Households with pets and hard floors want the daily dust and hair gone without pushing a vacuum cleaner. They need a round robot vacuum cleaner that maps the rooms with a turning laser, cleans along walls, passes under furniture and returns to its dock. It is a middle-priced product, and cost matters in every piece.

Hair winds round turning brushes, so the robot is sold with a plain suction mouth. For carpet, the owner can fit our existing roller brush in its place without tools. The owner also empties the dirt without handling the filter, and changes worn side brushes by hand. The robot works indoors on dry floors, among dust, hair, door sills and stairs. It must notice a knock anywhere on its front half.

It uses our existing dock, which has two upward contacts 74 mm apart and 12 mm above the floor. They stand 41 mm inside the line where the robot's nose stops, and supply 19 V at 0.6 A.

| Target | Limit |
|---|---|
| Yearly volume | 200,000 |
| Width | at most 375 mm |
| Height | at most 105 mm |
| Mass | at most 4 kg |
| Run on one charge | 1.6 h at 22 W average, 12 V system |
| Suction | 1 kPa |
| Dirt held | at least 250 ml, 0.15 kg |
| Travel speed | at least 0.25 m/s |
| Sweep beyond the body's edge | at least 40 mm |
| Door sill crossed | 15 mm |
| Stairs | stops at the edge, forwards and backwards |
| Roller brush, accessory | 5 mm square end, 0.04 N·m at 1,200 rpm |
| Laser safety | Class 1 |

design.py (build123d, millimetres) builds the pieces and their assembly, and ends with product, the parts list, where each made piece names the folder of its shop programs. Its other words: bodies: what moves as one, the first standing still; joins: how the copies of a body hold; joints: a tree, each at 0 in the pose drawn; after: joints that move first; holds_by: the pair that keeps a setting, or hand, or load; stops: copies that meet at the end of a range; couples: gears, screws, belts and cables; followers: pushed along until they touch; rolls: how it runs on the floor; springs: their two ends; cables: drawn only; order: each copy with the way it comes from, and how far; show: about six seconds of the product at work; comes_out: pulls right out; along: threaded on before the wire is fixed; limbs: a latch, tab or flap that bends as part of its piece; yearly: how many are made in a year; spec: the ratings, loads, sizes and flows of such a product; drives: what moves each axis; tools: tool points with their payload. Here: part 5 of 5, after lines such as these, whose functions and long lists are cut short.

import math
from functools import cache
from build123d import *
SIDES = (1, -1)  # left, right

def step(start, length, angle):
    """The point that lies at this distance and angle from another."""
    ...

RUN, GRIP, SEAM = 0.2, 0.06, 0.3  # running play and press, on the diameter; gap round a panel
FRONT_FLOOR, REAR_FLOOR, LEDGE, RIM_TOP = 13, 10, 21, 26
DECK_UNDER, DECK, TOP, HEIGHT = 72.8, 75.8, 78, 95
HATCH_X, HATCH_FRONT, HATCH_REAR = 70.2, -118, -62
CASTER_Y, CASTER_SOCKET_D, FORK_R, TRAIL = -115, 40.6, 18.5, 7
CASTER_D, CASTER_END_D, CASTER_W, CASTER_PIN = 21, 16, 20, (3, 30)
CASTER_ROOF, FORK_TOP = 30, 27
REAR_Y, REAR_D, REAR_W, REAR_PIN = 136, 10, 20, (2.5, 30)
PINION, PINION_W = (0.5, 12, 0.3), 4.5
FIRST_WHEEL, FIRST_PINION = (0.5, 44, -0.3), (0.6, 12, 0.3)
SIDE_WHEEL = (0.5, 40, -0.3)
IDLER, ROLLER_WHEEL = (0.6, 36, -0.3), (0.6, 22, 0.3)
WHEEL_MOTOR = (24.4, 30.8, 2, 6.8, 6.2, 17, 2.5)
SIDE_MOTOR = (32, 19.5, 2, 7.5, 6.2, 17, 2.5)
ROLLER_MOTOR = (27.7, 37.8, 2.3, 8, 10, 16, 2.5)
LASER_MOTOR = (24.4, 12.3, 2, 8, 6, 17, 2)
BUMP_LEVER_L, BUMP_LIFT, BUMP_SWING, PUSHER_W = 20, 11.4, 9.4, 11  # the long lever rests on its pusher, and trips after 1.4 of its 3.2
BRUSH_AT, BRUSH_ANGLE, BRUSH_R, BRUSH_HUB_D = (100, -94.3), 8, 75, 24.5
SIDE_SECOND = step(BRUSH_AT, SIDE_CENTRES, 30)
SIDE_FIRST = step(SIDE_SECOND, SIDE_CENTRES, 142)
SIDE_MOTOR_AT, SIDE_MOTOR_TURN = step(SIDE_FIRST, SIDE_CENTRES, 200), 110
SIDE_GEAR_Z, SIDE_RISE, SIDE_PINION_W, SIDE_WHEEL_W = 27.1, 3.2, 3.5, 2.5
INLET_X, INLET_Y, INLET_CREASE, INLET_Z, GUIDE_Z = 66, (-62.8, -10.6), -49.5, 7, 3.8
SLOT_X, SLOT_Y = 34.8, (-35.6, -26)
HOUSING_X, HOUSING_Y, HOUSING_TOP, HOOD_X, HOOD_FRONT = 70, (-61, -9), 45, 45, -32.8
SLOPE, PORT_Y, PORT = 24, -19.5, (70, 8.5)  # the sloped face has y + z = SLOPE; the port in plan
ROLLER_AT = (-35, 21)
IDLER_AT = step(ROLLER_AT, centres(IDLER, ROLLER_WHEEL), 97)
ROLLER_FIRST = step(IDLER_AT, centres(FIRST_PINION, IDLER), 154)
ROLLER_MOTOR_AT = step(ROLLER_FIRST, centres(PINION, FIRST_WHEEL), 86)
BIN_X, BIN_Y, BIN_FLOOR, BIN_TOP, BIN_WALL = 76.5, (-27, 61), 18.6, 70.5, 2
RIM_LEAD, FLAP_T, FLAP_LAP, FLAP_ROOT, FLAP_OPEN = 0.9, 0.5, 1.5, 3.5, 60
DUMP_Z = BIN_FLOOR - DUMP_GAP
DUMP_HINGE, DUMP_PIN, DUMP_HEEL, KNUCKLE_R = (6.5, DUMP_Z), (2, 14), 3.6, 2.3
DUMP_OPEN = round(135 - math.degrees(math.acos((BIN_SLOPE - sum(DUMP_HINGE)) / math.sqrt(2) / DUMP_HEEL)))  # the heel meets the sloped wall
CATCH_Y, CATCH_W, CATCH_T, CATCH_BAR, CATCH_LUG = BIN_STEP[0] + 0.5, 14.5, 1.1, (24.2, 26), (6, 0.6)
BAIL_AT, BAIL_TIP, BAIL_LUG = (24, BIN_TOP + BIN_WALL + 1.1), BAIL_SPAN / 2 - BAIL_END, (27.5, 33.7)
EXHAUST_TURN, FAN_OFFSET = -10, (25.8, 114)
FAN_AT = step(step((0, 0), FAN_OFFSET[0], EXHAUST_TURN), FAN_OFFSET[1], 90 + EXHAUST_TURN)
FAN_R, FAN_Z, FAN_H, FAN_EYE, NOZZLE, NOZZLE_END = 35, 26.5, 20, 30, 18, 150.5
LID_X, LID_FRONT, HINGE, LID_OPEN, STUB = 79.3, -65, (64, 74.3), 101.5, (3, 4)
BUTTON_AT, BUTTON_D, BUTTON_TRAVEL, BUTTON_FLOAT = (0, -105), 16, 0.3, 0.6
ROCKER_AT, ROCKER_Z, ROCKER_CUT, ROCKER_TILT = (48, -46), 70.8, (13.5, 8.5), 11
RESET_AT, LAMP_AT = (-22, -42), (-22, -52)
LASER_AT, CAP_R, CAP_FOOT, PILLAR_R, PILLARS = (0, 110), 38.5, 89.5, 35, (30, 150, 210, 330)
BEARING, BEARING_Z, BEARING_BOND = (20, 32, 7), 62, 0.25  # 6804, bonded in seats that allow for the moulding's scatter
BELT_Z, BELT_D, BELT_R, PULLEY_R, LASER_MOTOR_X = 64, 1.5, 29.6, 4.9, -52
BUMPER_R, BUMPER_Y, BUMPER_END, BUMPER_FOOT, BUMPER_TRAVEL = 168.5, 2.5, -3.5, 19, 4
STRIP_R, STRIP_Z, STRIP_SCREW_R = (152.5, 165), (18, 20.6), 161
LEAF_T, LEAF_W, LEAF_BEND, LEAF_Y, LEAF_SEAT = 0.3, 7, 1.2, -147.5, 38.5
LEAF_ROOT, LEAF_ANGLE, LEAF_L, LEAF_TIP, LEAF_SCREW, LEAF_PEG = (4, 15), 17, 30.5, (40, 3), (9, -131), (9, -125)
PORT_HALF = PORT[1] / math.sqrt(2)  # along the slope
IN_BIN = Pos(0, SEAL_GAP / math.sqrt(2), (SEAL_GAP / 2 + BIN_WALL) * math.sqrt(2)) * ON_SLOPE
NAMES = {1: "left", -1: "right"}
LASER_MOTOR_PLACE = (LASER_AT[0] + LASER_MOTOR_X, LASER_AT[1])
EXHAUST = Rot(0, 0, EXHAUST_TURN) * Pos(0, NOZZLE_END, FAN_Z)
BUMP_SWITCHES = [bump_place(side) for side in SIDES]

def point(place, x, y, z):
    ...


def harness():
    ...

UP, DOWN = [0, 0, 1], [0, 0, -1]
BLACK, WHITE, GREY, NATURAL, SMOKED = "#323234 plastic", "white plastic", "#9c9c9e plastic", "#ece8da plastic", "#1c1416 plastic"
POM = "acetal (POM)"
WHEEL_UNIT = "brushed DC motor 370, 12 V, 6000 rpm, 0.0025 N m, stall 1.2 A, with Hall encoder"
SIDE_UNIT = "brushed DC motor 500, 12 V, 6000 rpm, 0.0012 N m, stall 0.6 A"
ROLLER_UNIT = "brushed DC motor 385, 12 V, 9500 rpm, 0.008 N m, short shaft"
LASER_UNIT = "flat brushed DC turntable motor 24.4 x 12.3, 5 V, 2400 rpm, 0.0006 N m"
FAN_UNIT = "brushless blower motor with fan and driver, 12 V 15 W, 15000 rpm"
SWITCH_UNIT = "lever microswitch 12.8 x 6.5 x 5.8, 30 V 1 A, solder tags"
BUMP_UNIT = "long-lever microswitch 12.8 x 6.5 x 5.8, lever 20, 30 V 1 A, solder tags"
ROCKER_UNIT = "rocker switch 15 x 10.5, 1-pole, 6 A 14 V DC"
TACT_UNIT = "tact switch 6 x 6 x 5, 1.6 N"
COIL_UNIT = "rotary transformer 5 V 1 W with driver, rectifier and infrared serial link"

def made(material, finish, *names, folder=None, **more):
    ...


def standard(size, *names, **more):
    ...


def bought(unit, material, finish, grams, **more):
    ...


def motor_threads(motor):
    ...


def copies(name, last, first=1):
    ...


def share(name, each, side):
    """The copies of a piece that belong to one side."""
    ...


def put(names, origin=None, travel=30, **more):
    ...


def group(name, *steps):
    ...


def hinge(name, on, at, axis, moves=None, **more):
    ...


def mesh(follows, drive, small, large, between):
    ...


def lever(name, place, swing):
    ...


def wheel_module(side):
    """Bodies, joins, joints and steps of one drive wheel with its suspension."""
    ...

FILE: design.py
def side_drive(side):
    """Bodies, joins, joints and steps of one side brush with its drive."""
    n, name = 1 if side > 0 else 2, NAMES[side]
    case, lid, core = f"{name.title()} side case-1", f"{name.title()} side lid-1", "Green brush core-1" if side > 0 else "Red brush core-1"
    one = lambda piece: f"{piece}-{n}"
    brush, pins, (second, first), small, tufts = f"{name} brush", copies("Gear pin", 4 + 2 * n, 3 + 2 * n), (one("Side gear"), one("Nylon side gear")), f"Pinion-{n + 2}", share("Bristle tuft", 3, side)
    at, axis = lambda p: (side * p[0], p[1], SIDE_GEAR_Z), [0, 0, -side]  # each sweeps inward at the front
    return {
        "bodies": {brush: [one("Side output gear"), core, one("Brush hub"), *tufts], f"{brush} second gear": [second], f"{brush} first gear": [first], f"{brush} rotor": [one("Side motor shaft"), small]},
        "joins": [
            *[[pin, case, "press"] for pin in pins], [small, one("Side motor shaft"), "press"], [core, one("Side output gear"), "snap"],
            *[[one("Brush hub"), insert, "overmould"] for insert in (core, *tufts)],
        ],
        "joints": [hinge(f"{brush}{part}", "frame", at(p), axis) for part, p in (("", BRUSH_AT), (" second gear", SIDE_SECOND), (" first gear", SIDE_FIRST), (" rotor", SIDE_MOTOR_AT))],
        "couples": [
            mesh(f"{brush} second gear", brush, PINION, SIDE_WHEEL, [second, one("Side output gear")]),
            mesh(f"{brush} first gear", f"{brush} second gear", PINION, SIDE_WHEEL, [first, second]),
            mesh(f"{brush} rotor", f"{brush} first gear", PINION, SIDE_WHEEL, [small, first]),
        ],
        "drives": [{"joint": brush, "by": [one("Side motor"), one("Side motor shaft")], "rated": 0.03, "peak": 0.15, "speed": 900}],
        "order": [
            put(one("Felt washer"), UP), put(case, UP, 50), put(pins, UP), put(one("Side output gear"), UP, 40), put(second, UP), put(first, UP),
            group(f"{name} side motor", put(lid), put([one("Side motor"), one("Side motor shaft")], UP), put(share("Side motor screw", 2, side), DOWN), put(small, DOWN)),
            put(f"@{name} side motor", UP, 50), put(share("Side drive screw", 2, side), UP, 40),
        ],
        "brushes": [group(brush, put(core), put(one("Brush hub"), DOWN), put(tufts, DOWN)), put(f"@{brush}", DOWN)],  # core and tufts are laid in the hub's mould
    }


UNITS = [*map(wheel_module, SIDES), *map(side_drive, SIDES)]
of_units = lambda key: [item for unit in UNITS for item in unit.get(key, [])]
PLUGS = ["Battery plug-1", "Switch plug-1", *copies("Power plug", 2), *copies("Two-way plug", 3), *copies("Three-way plug", 2), *copies("Four-way plug", 3), "Six-way plug-1", *copies("Eight-way plug", 2), *copies("Nine-way plug", 2)]
LEAVES = ["Left bumper leaf-1", "Right bumper leaf-1"]
LEAF_END = step((LEAF_ROOT[1], LEAF_Y), LEAF_L + 0.8, -LEAF_ANGLE)
LEFT, RIGHT, AHEAD = [1, 0, 0], [-1, 0, 0], [0, -1, 0]
BIN_LIFT, CATCH_BEND = TOP - FRONT_FLOOR, 5
BEHIND_FAN = [*step((0, 0), 1, 90 + EXHAUST_TURN), 0]
HEAD = ["Laser rotor-1", "Bearing inner ring-1", "Turning coil-1", "Light gate-1", "Ranging module-1", "Laser hood-1", *copies("Ranger screw", 2), *copies("Hood screw", 2)]

product = {
    "name": "Laser-mapping robot vacuum cleaner",
    "yearly": 200000,
    "pieces": {
        **made("PC-ABS", BLACK, "Chassis", "Battery hatch", "Bumper", "Left wheel cover", "Right wheel cover", "Brush housing", "Wheel hub", "Suction duct", "Laser rotor", "Laser hood"),
        **made("PBT-GF30", BLACK, "Left gearcase", "Right gearcase", "Left gearcase cover", "Right gearcase cover", "Roller gearcase", "Roller gearcase cover"),
        **made("PBT-GF30", BLACK, "Left side case", "Right side case", "Left side lid", "Right side lid", "Laser base"),
        **made("PC-ABS", WHITE, "Upper shell", "Top cover", "Lid", "Turret cap"),
        **made("ABS", "#3e3e40 plastic", "Bumper strip", "Intake frame", "Rear bracket"),
        **made("ABS", "#505052 plastic", "Direct inlet", "Filter tray"),
        **made("ABS", BLACK, "Caster fork", "Drop holder"),
        **made("PC", SMOKED, "Bumper window", "Drop window"),
        **made("PC", "clear", "Dust bin", "Bin door", "Dump door"),
        **made("PC", "#d8dade plastic", "Button"),
        **made(POM, "#232325 plastic", "Caster roller", "Rear roller"),
        **made(POM, NATURAL, "First gear", "Axle gear", "Side gear", "Roller gear"),
        **made("PA6", NATURAL, "Second gear", "Side output gear", "Idler gear"),
        **made("PA6", GREY, "Nylon side gear"),  # grey, so that it isn't taken for the acetal one
        **made(POM, "#8fbf3a plastic", "Green brush core", folder="brush_core"),
        **made(POM, "#c0284a plastic", "Red brush core", folder="brush_core"),
        **made("TPE", GREY, "Tyre"),
        **made("TPE", "clear", "Brush hub"),
        **made("TPE", BLACK, "Exhaust duct", "Inlet duct"),
        **made("rubber", "black rubber", "Inlet lip", "Inlet flap"),
        **made("foam", "dark grey", "Inlet seal", "Outlet seal", "Fan seal", "Tray seal", "Door seal", "Dump seal", "Filter foam", "Exhaust foam"),
        **made("felt", "grey", "Felt washer"),
        **made("brass C360", "brass", "Pinion", "Roller pinion", "Laser pulley"),
        **made("brass C260", "nickel", "Charging pad", set=True),
        **made("bolt steel 23MnB4", "steel", "Axle"),
        **made("cold-heading steel C10C", "zinc steel", "Pivot pin"),
        **made("spring steel", "steel", "Suspension spring"),
        **made("stainless spring steel 301", "stainless steel", "Left bumper leaf", "Right bumper leaf", "Bin handle", flexible=True),
        **made("FR4", "green", "Main board"), **made("FR4", "black", "Drop board"),
        **standard("TAPPING 2.2x6.5", "Bracket screw", "Gearcase screw", "Roller mount screw", "Mapper screw", "Leaf screw", "Board screw", "Cover screw", "Ranger screw", "Hood screw"),
        **standard("TAPPING 2.2x6.5", "Strip screw", finish="blackened steel"),
        **standard("TAPPING 2.2x9.5", "Roller cover screw", "Cap screw", "Hatch screw", finish="blackened steel"),
        **standard("TAPPING 2.2x13", "Drum screw", finish="blackened steel"),
        **standard("TAPPING 2.9x9.5", "Wheel cover screw", "Housing screw", "Duct screw", "Fan screw", "Laser screw"),
        **standard("TAPPING 2.9x9.5", "Shell screw", finish="blackened steel"),
        **standard("TAPPING 2.9x13", "Side drive screw"),
        **standard("ISO7045 M2.5x4", "Wheel motor screw", "Side motor screw", "Roller motor screw"),  # these and the next carry a locking patch
        **standard("ISO7045 M2x4", "Laser motor screw"),
        **standard("ISO2338 2x14", "Gear pin", "Dump pin"), **standard("ISO2338 3x30", "Caster pin"), **standard("ISO2338 2.5x30", "Rear pin"),
        **standard("BEARING 6804", "Bearing outer ring", "Bearing inner ring"),
        "Magnet": bought("neodymium disc magnet N42, 10 x 1, nickel plated", "neodymium", "nickel", 0.6),
        "Bush": bought("sintered bronze bush 4 x 8 x 4", "sintered bronze", "bronze", 1),
        "Wheel motor": bought(WHEEL_UNIT, "steel", "zinc steel", 55, threads=motor_threads(WHEEL_MOTOR)),
        "Wheel motor shaft": bought(WHEEL_UNIT, "steel", "steel", 2.5),
        "Wheel encoder": bought(WHEEL_UNIT, "FR4", "green", 2),
        "Side motor": bought(SIDE_UNIT, "steel", "zinc steel", 47, threads=motor_threads(SIDE_MOTOR)),
        "Side motor shaft": bought(SIDE_UNIT, "steel", "steel", 0.7),
        "Roller motor": bought(ROLLER_UNIT, "steel", "zinc steel", 80, threads=motor_threads(ROLLER_MOTOR)),
        "Roller motor shaft": bought(ROLLER_UNIT, "steel", "steel", 1.5),
        "Laser motor": bought(LASER_UNIT, "steel", "zinc steel", 21.6, threads=motor_threads(LASER_MOTOR)),
        "Laser motor shaft": bought(LASER_UNIT, "steel", "steel", 0.5),
        "Fan scroll": bought(FAN_UNIT, "PBT", "black plastic", 80),  # with the stator and two ball bearings
        "Fan driver": bought(FAN_UNIT, "steel", "zinc steel", 20),
        "Fan impeller": bought(FAN_UNIT, "PBT", "grey plastic", 43),  # with the rotor's magnet
        "Laser belt": bought("round drive belt 1.5 mm, endless, 210 long", "rubber", "black rubber", 0.5),
        "Fixed coil": bought(COIL_UNIT, "copper", "copper", 2.5), "Turning coil": bought(COIL_UNIT, "copper", "copper", 3.5),
        "Ranging module": bought("laser triangulation module 5 V, class 1, 0.15 to 6 m", "aluminium", "black plastic", 22),
        "Light gate": bought("slotted photo-interrupter, gap 3", "PC", "black plastic", 0.4),
        "Mapping module": bought("Linux mapping computer module 5 V 2 W with Wi-Fi and gyro, 77 x 40", "FR4", "green", 28),
        "Dock receiver": bought("twin infrared receiver module 38 kHz, 3.3 V", "PC", "black plastic", 2.5),
        "Wall sensor": bought("infrared distance sensor module 3.3 V", "PC", "black plastic", 2.5),
        "Speaker": bought("mylar voice speaker 28 mm, 8 ohm 1 W", "zinc steel", "zinc steel", 5.5),
        "Battery": bought("NiMH battery pack 12 V 3000 mAh, 10 sub-C cells, with thermistor and resettable fuse", "steel", "#2f9a58 plastic", 600),
        "Switch case": bought(SWITCH_UNIT, "PBT", "black plastic", 0.5), "Switch lever": bought(SWITCH_UNIT, "stainless steel 301", "stainless steel", 0.1),
        "Bump switch case": bought(BUMP_UNIT, "PBT", "black plastic", 0.5), "Bump switch lever": bought(BUMP_UNIT, "stainless steel 301", "stainless steel", 0.15),
        "Rocker housing": bought(ROCKER_UNIT, "PA66", "black plastic", 1.4), "Rocker": bought(ROCKER_UNIT, "PA66", "red plastic", 0.5),
        "Tact switch": bought(TACT_UNIT, "PA66", "black plastic", 0.2), "Tact plunger": bought(TACT_UNIT, "PA66", "black plastic", 0.03),
        "Wi-Fi lamp": bought("indicator LED 3 mm, blue, 5 mA", "epoxy", "#4a78e0 plastic", 0.1),
        "Bristle tuft": bought("tuft of nylon bristle filament 0.15, 58 long", "nylon", "#78787c plastic", 0.4),
        "Filter mesh": bought("polyester filter mesh, 200 micron", "fabric", "white", 0.6),
        "Pleated filter": bought("pleated E11 filter cartridge 108 x 48 x 7.2, with foam edge band", "paper", "white", 9),
        "Battery plug": bought("Micro-Fit 3.0 socket and plug, 3 ways, 8 A", "PA66", "black plastic", 1.2),
        "Pack plug": bought("Micro-Fit 3.0 in-line plug and receptacle, 3 ways, 8 A", "PA66", "black plastic", 1.8),
        "Switch plug": bought("Micro-Fit 3.0 socket and plug, 2 ways, 8 A", "PA66", "black plastic", 0.9),
        "Power plug": bought("JST XH socket and plug, 2 ways, 3 A", "PA66", NATURAL, 0.5),
        **{f"{name}-way plug": bought(f"JST PH socket and plug, {ways} ways, 2 A", "PA66", NATURAL, 0.12 * ways) for name, ways in (("Two", 2), ("Three", 3), ("Four", 4), ("Six", 6), ("Eight", 8), ("Nine", 9))},
    },
    "bodies": {
        "frame": ["Chassis-1"],
        **{name: members for unit in UNITS for name, members in unit["bodies"].items()},
        "caster": ["Caster fork-1", "Caster pin-1", "Pivot pin-3"], "caster roller": ["Caster roller-1"], "rear roller": ["Rear roller-1"],
        "roller drive": ["Roller gear-1"], "roller idler": ["Idler gear-1"], "roller first gear": ["First gear-3"], "roller rotor": ["Roller motor shaft-1", "Roller pinion-1"],
        "fan": ["Fan impeller-1"], "laser head": HEAD, "laser rotor": ["Laser motor shaft-1", "Laser pulley-1"],
        "bumper": ["Bumper-1", "Bumper window-1", "Bumper strip-1", *copies("Strip screw", 8)],
        "left bump lever": ["Bump switch lever-1"], "right bump lever": ["Bump switch lever-2"],
        "lid": ["Lid-1", *copies("Magnet", 4)],
        "bin": ["Dust bin-1", "Filter tray-1", "Tray seal-1", "Filter mesh-1", "Filter foam-1", "Pleated filter-1", "Bin door-1", "Door seal-1", "Inlet flap-1", *copies("Dump pin", 2)],
        "dump door": ["Dump door-1", "Dump seal-1"], "bin handle": ["Bin handle-1"],
        "button": ["Button-1", "Tact plunger-1"], "main switch": ["Rocker-1"], "reset": ["Tact plunger-2"],
    },
    "joins": [
        *of_units("joins"),
        *[[pad, "Chassis-1", "stake"] for pad in copies("Charging pad", 2)],
        *[[f"Drop holder-{k}", other, "glue"] for k in range(1, 6) for other in ("Chassis-1", f"Drop board-{k}", *copies("Drop window", 2 * k, 2 * k - 1))],
        ["Caster pin-1", "Caster fork-1", "snap"], ["Pivot pin-3", "Caster fork-1", "press"], ["Rear pin-1", "Rear bracket-1", "snap"],
        *[[pin, seat, "press"] for pin in copies("Gear pin", 10, 9) for seat in ("Roller gearcase-1", "Roller gearcase cover-1")],
        ["Roller pinion-1", "Roller motor shaft-1", "press"],
        ["Inlet seal-1", "Brush housing-1", "glue"], ["Outlet seal-1", "Suction duct-1", "glue"], ["Fan seal-1", "Suction duct-1", "glue"],
        ["Exhaust duct-1", "Fan scroll-1", "press"], ["Exhaust foam-1", "Exhaust duct-1", "press"],
        ["Intake frame-1", "Chassis-1", "snap"], ["Bin door-1", "Dust bin-1", "snap"], ["Tray seal-1", "Filter tray-1", "glue"], ["Door seal-1", "Bin door-1", "glue"],
        ["Inlet lip-1", "Direct inlet-1", "glue"], ["Inlet duct-1", "Direct inlet-1", "glue"], ["Inlet flap-1", "Dust bin-1", "glue"],
        ["Dump seal-1", "Dump door-1", "glue"], *[[pin, "Dust bin-1", "snap"] for pin in copies("Dump pin", 2)],
        ["Suction duct-1", "Chassis-1", "glue"], ["Pack plug-1", "Chassis-1", "glue"],  # only the plug's upper half is glued
        *[[f"Magnet-{k}", "Lid-1" if k < 5 else "Upper shell-1", "glue"] for k in range(1, 9)], ["Button-1", "Tact plunger-1", "rests"],
        *[[case, "Chassis-1", "glue"] for case in copies("Bump switch case", 2)],
        *[[part, "Main board-1", "solder"] for part in [*PLUGS, "Tact switch-1"]],
        ["Dock receiver-1", "Upper shell-1", "glue"], ["Wall sensor-1", "Upper shell-1", "glue"], ["Speaker-1", "Upper shell-1", "glue"], ["Rocker housing-1", "Upper shell-1", "snap"],
        ["Tact switch-2", "Upper shell-1", "glue"], ["Wi-Fi lamp-1", "Upper shell-1", "glue"],
        ["Bearing outer ring-1", "Laser base-1", "glue"], ["Bearing inner ring-1", "Laser rotor-1", "glue"], ["Laser pulley-1", "Laser motor shaft-1", "press"],
        ["Fixed coil-1", "Laser base-1", "glue"], ["Turning coil-1", "Laser rotor-1", "glue"], ["Light gate-1", "Laser rotor-1", "glue"],
        ["Bumper window-1", "Bumper-1", "glue"],
    ],
    "joints": [
        *of_units("joints"),
        hinge("caster", "frame", (0, CASTER_Y, CASTER_ROOF), UP), hinge("caster roller", "caster", (0, CASTER_Y + TRAIL, CASTER_D / 2), LEFT),
        hinge("rear roller", "frame", (0, REAR_Y, REAR_D / 2), LEFT),
        *[hinge(name, "frame", (-HOUSING_X, *at), RIGHT) for name, at in (("roller drive", ROLLER_AT), ("roller idler", IDLER_AT), ("roller first gear", ROLLER_FIRST), ("roller rotor", ROLLER_MOTOR_AT))],
        hinge("fan", "frame", (*FAN_AT, FAN_Z), DOWN),
        hinge("laser head", "frame", (*LASER_AT, BEARING_Z), UP), hinge("laser rotor", "frame", (*LASER_MOTOR_PLACE, BELT_Z), UP),
        # The bumper floats on its two Vs: from any side, a knock moves the near pusher in by 2.4 or more. Only the straight travel is listed
        {"name": "bumper", "type": "slide", "on": "frame", "moves": "bumper", "at": [0, -STRIP_SCREW_R, STRIP_Z[1]], "axis": [0, 1, 0], "range": [0, BUMPER_TRAVEL]},
        *[lever(f"{NAMES[s]} bump lever", place, BUMP_SWING) for s, place in zip(SIDES, BUMP_SWITCHES)],
        hinge("lid", "frame", (0, *HINGE), RIGHT, range=[0, LID_OPEN], holds_by="hand"),  # magnets keep it shut with 22 N; open, it leans on the turret
        {"name": "bin", "type": "slide", "on": "frame", "moves": "bin", "at": [0, 0, BIN_FLOOR], "axis": UP, "range": [0, BIN_LIFT], "after": {"lid": LID_OPEN}, "comes_out": True, "holds_by": "hand"},
        hinge("bin handle", "bin", (0, *BAIL_AT), RIGHT, slack=True),
        hinge("dump door", "bin", (0, *DUMP_HINGE), RIGHT, range=[0, DUMP_OPEN], after={"lid": LID_OPEN, "bin": BIN_LIFT, "dump catch": CATCH_BEND}, holds_by=["Dump door-1", "Dust bin-1"]),
        {"name": "button", "type": "slide", "on": "frame", "moves": "button", "at": [*BUTTON_AT, TOP], "axis": DOWN, "range": [0, BUTTON_TRAVEL], "holds_by": ["Tact plunger-1", "Tact switch-1"]},
        {"name": "reset", "type": "slide", "on": "frame", "moves": "reset", "at": [*RESET_AT, DECK], "axis": DOWN, "range": [0, BUTTON_TRAVEL], "holds_by": ["Tact plunger-2", "Tact switch-2"]},
        hinge("main switch", "frame", (*ROCKER_AT, ROCKER_Z + RUN), AHEAD, range=[0, 2 * ROCKER_TILT], after={"lid": LID_OPEN}, holds_by=["Rocker-1", "Rocker housing-1"]),
    ],
    "limbs": [
        {"name": "dump catch", "of": "Dump door-1", "box": [[-CATCH_W, CATCH_Y - 1, DUMP_Z + 0.1], [CATCH_W, CATCH_Y + 3, CATCH_BAR[1] + 1]], "at": [0, CATCH_Y + CATCH_T / 2, DUMP_Z], "axis": RIGHT, "range": [0, CATCH_BEND]},
        {"name": "inlet flap", "of": "Inlet flap-1", "box": [[-PORT[0], -PORT_HALF, -1], [PORT[0], 2 * PORT_HALF, 2]], "at": point(IN_BIN, 0, -PORT_HALF, FLAP_T), "axis": LEFT, "range": [0, FLAP_OPEN]},
    ],
    "stops": [
        *of_units("stops"),
        *[{"joint": "bumper", "at": at, "between": ["Bumper-1", "Chassis-1"]} for at in (0, BUMPER_TRAVEL)],
        {"joint": "lid", "at": 0, "between": ["Lid-1", "Upper shell-1"]}, {"joint": "lid", "at": LID_OPEN, "between": ["Lid-1", "Turret cap-1"]},
        {"joint": "bin", "at": 0, "between": ["Dust bin-1", "Chassis-1"]},
        {"joint": "dump door", "at": DUMP_OPEN, "between": ["Dump door-1", "Dust bin-1"]},
        {"joint": "button", "at": BUTTON_TRAVEL, "between": ["Tact plunger-1", "Tact switch-1"]},
        {"joint": "reset", "at": BUTTON_TRAVEL, "between": ["Tact plunger-2", "Tact switch-2"]},
    ],
    "couples": [
        *of_units("couples"),
        mesh("roller idler", "roller drive", IDLER, ROLLER_WHEEL, ["Idler gear-1", "Roller gear-1"]),
        mesh("roller first gear", "roller idler", FIRST_PINION, IDLER, ["First gear-3", "Idler gear-1"]),
        mesh("roller rotor", "roller first gear", PINION, FIRST_WHEEL, ["Roller pinion-1", "First gear-3"]),
        {"follows": "laser rotor", "drive": "laser head", "between": ["Laser pulley-1", "Laser rotor-1"], "belt": "Laser belt-1"},
    ],
    "followers": [*of_units("followers"), *[{"joint": f"{NAMES[s]} bump lever", "between": [f"Bump switch lever-{n}", "Bumper-1"], "toward": -1} for n, s in enumerate(SIDES, 1)]],
    "springs": [
        *of_units("springs"),
        *[{"copy": leaf, "from": ["frame", [s * LEAF_ROOT[1], LEAF_Y, LEAF_SEAT + 5]], "to": ["bumper", [s * LEAF_END[0], LEAF_END[1], LEAF_SEAT + 5]]} for s, leaf in zip(SIDES, LEAVES)],
    ],
    "rolls": {"along": AHEAD, "wheels": [["left wheel", "Tyre-1"], ["right wheel", "Tyre-2"], ["caster roller", "Caster roller-1"], ["rear roller", "Rear roller-1"]]},
    "drives": [
        *of_units("drives"),
        {"joint": "roller drive", "by": ["Roller motor-1", "Roller motor shaft-1"], "rated": 0.04, "peak": 0.15, "speed": 7200},
        {"joint": "fan", "by": ["Fan scroll-1", "Fan impeller-1"], "rated": 0.007, "peak": 0.015, "speed": 90000},
        {"joint": "laser head", "by": ["Laser motor-1", "Laser motor shaft-1"], "rated": 0.003, "peak": 0.012, "speed": 1800},
    ],
    "tools": [{"on": "Dust bin-1", "at": [0, 20, 35], "payload_kg": 0.15}],
    # Rails: VBAT 12 V, 5 A from the NiMH pack through the main switch and a 5 A fuse. The dock's 19 V, 0.6 A comes in by the two pads;
    #   it reaches the pack through the board's charge switch, and through a trickle resistor that wakes a flat pack.
    #   +5V, 1.5 A from a step-down converter that pack or dock feeds, each through a diode; +3V3, 0.3 A from a regulator on +5V.
    # The dock or the start button turns the converter on and the controller holds it on; below 10 V it lets go, and 0.2 mA is left.
    # Wheel motors: a DRV8870 bridge each (3.6 A; stall 1.2 A); Hall encoders and lift switches on inputs.
    # Both wheel plugs: motor on pins 1 and 2, encoder on 3 to 6, lift switch on 7 and 8. The right side motor is poled the other way round.
    # Side motors (stall 0.6 A, cut off above 0.3 A) and roller motor (limited to 3 A): a low-side MOSFET, shunt and diode each; two-way plugs.
    # Fan (1.3 A): its own driver, with VBAT through a switch that follows +3V3, PWM and tacho on a four-way plug. Speaker: an amplifier on +5V.
    # Each side's two drop boards and bump switch share a nine-way plug, which no wheel lead fits; the nose's drop board has a three-way one. Every contact takes one wire.
    # All that sits in the upper shell has a plug of its own: dock receiver, wall sensor, speaker, keys, main switch, laser unit.
    # Mapping module: +5V and ground twice over and both lines of a serial link on the six-way plug; it drives the laser motor, feeds the head through the coils and reads its data line.
    # There is no stop button: the main switch cuts VBAT, and a lifted wheel stops all drives. Shorted windings brake the wheels.
    # The leads to the upper shell are 80 longer than drawn, so that it can be lifted and unplugged
    "cables": harness(),
    "order": [
        put("Chassis-1"), put(copies("Charging pad", 2), DOWN), put(copies("Drop holder", 5), UP), put(copies("Drop window", 10), UP), put(copies("Drop board", 5), UP),
        group("caster roller", put("Caster roller-1"), put("Caster pin-1", LEFT, 35)), group("caster", put("Caster fork-1"), put("@caster roller", DOWN)),
        put("@caster", DOWN, 40), put("Pivot pin-3", UP, 45),
        group("rear roller", put("Rear roller-1"), put("Rear pin-1", LEFT, 35)), group("rear bracket", put("Rear bracket-1"), put("@rear roller", DOWN)),
        put("@rear bracket", DOWN), put(copies("Bracket screw", 2), UP),
        *of_units("order"),
        group(
            "roller gearbox", put("Roller gearcase-1"), put(copies("Gear pin", 10, 9), RIGHT), put(["Roller motor-1", "Roller motor shaft-1"], LEFT), put(copies("Roller motor screw", 2), RIGHT),
            put("Roller pinion-1", RIGHT), put("First gear-3", RIGHT), put("Roller gear-1", RIGHT), put("Idler gear-1", RIGHT), put("Roller gearcase cover-1", RIGHT), put(copies("Roller cover screw", 3), RIGHT),
        ),
        group("brush unit", put("Brush housing-1"), put("@roller gearbox", RIGHT, 60), put(copies("Roller mount screw", 2), RIGHT), put("Inlet seal-1", UP)),
        put("@brush unit", UP, 80), put(copies("Housing screw", 3), UP, 50),
        put("Suction duct-1", UP), put(copies("Duct screw", 2), UP), put(["Outlet seal-1", "Fan seal-1"], UP),
        group("blower", put(["Fan scroll-1", "Fan driver-1", "Fan impeller-1"]), put("Exhaust duct-1", BEHIND_FAN), put("Exhaust foam-1", BEHIND_FAN)),
        put("@blower", UP, 50), put(copies("Fan screw", 2), UP), put("Mapping module-1", UP), put(copies("Mapper screw", 4), UP),

        *[put([f"Bump switch case-{n}", f"Bump switch lever-{n}"], UP) for n in (1, 2)], put(LEAVES, UP), put(copies("Leaf screw", 2), UP),
        group("main board", put("Main board-1"), put(PLUGS, UP), put(["Tact switch-1", "Tact plunger-1"], UP)), put("@main board", UP), put(copies("Board screw", 4), UP),
        group("tray", put("Filter tray-1"), put("Tray seal-1", DOWN), *[put(f"{name}-1", UP) for name in ("Filter mesh", "Filter foam", "Pleated filter")]),
        group("door", put("Bin door-1"), put("Door seal-1", DOWN), put("Bin handle-1", UP)),
        group("dump door", put("Dump door-1"), put("Dump seal-1", UP), put("Dump pin-1", LEFT), put("Dump pin-2", RIGHT)),
        group("bin", put("Dust bin-1"), put("Inlet flap-1", path=[[0, 8, 8], [0, 0, 30]]), put("@dump door", DOWN), put("@tray", UP), put("@door", UP)), put("@bin", UP, 70),  # it can also go in last, through the open lid
        group(
            "laser head", put("Laser rotor-1"), put("Light gate-1", UP), put("Ranging module-1", UP), put(copies("Ranger screw", 2), UP),
            put("Laser hood-1", UP), put(copies("Hood screw", 2), UP), put("Turning coil-1", DOWN),
        ),
        group(
            "laser unit", put("Laser base-1"), put(["Bearing outer ring-1", "Bearing inner ring-1"], UP), put("Fixed coil-1", UP), put(["Laser motor-1", "Laser motor shaft-1"], DOWN),
            put(copies("Laser motor screw", 2), UP), put("Laser pulley-1", UP), put("@laser head", UP), put("Laser belt-1", in_place="wound"),  # stretched over both
        ),
        group("lid", put("Lid-1"), put(copies("Magnet", 4), DOWN)),
        group(
            "top", put("Upper shell-1"), put(copies("Magnet", 8, 5), UP), put(["Dock receiver-1", "Wall sensor-1", "Speaker-1", "Wi-Fi lamp-1"], DOWN), put(["Tact switch-2", "Tact plunger-2"], DOWN),
            put(["Rocker housing-1", "Rocker-1"], UP), put("Button-1", UP), put("@lid", UP),
            put("Top cover-1", UP), put(copies("Cover screw", 6), DOWN, 50), put("Turret cap-1", UP), put(copies("Cap screw", 4), DOWN, 60), put("@laser unit", DOWN, 70), put(copies("Laser screw", 4), DOWN, 50),
        ),
        put("@top", UP, 80), put(copies("Shell screw", 6), DOWN, 60),
        group("bumper", put("Bumper-1"), put("Bumper window-1", [0, 1, 0], 60)), put("@bumper", path=[[0, 0, 6], [0, -170, 0]]), put("Bumper strip-1", path=[[0, 0, -3], [0, -70, 0]]), put(copies("Strip screw", 8), DOWN),
        put("Pack plug-1", DOWN, 55), put("Battery-1", DOWN, 65), put("Battery hatch-1", turn={"at": [0, HATCH_FRONT, FRONT_FLOOR], "axis": LEFT, "angle": -12}, path=[[0, 2.8, -0.3], [0, 0, -30]]), put(copies("Hatch screw", 2), DOWN),
        group("intake", put("Intake frame-1"), put("Direct inlet-1", UP), put("Inlet duct-1", UP), put("Inlet lip-1", DOWN)), put("@intake", DOWN, 50),
        *of_units("brushes"),
    ],
    "show": [
        {"move": {"button": BUTTON_TRAVEL}, "seconds": 0.3},
        {"move": {"button": 0, "laser head": 180, "fan": 360, "left brush": 120, "right brush": 120}, "light": True, "seconds": 0.6},
        {"move": {"roll": 300, "laser head": 1080, "fan": 2880, "left brush": 840, "right brush": 840, "roller drive": 1080}, "seconds": 2.4, "steady": True},
        {"move": {"bumper": BUMPER_TRAVEL, "laser head": 1170}, "seconds": 0.3},
        {"move": {"bumper": 0, "caster": 180, "laser head": 1260}, "seconds": 0.3},
        {"move": {"roll": 200, "laser head": 1440, "left brush": 1080, "right brush": 1080}, "seconds": 0.7},
        {"move": {"lid": LID_OPEN}, "seconds": 0.7},
        {"move": {"bin handle": 90}, "seconds": 0.3},
        {"move": {"bin": BIN_LIFT}, "seconds": 0.7},
    ],
    "spec": {
        "size": [337, None, HEIGHT], "grams": 3500, "volts": 12, "watts": 22, "run_hours": 1.6,
        "flows": [{"of": "air", "bar": 0.01, "in": [0, sum(SLOT_Y) / 2, INLET_Z + 1], "out": point(EXHAUST, 0, -1, FAN_H / 2), "open": {"inlet flap": FLAP_OPEN}, "bore": 6}],  # the pressure is a suction
    },
}
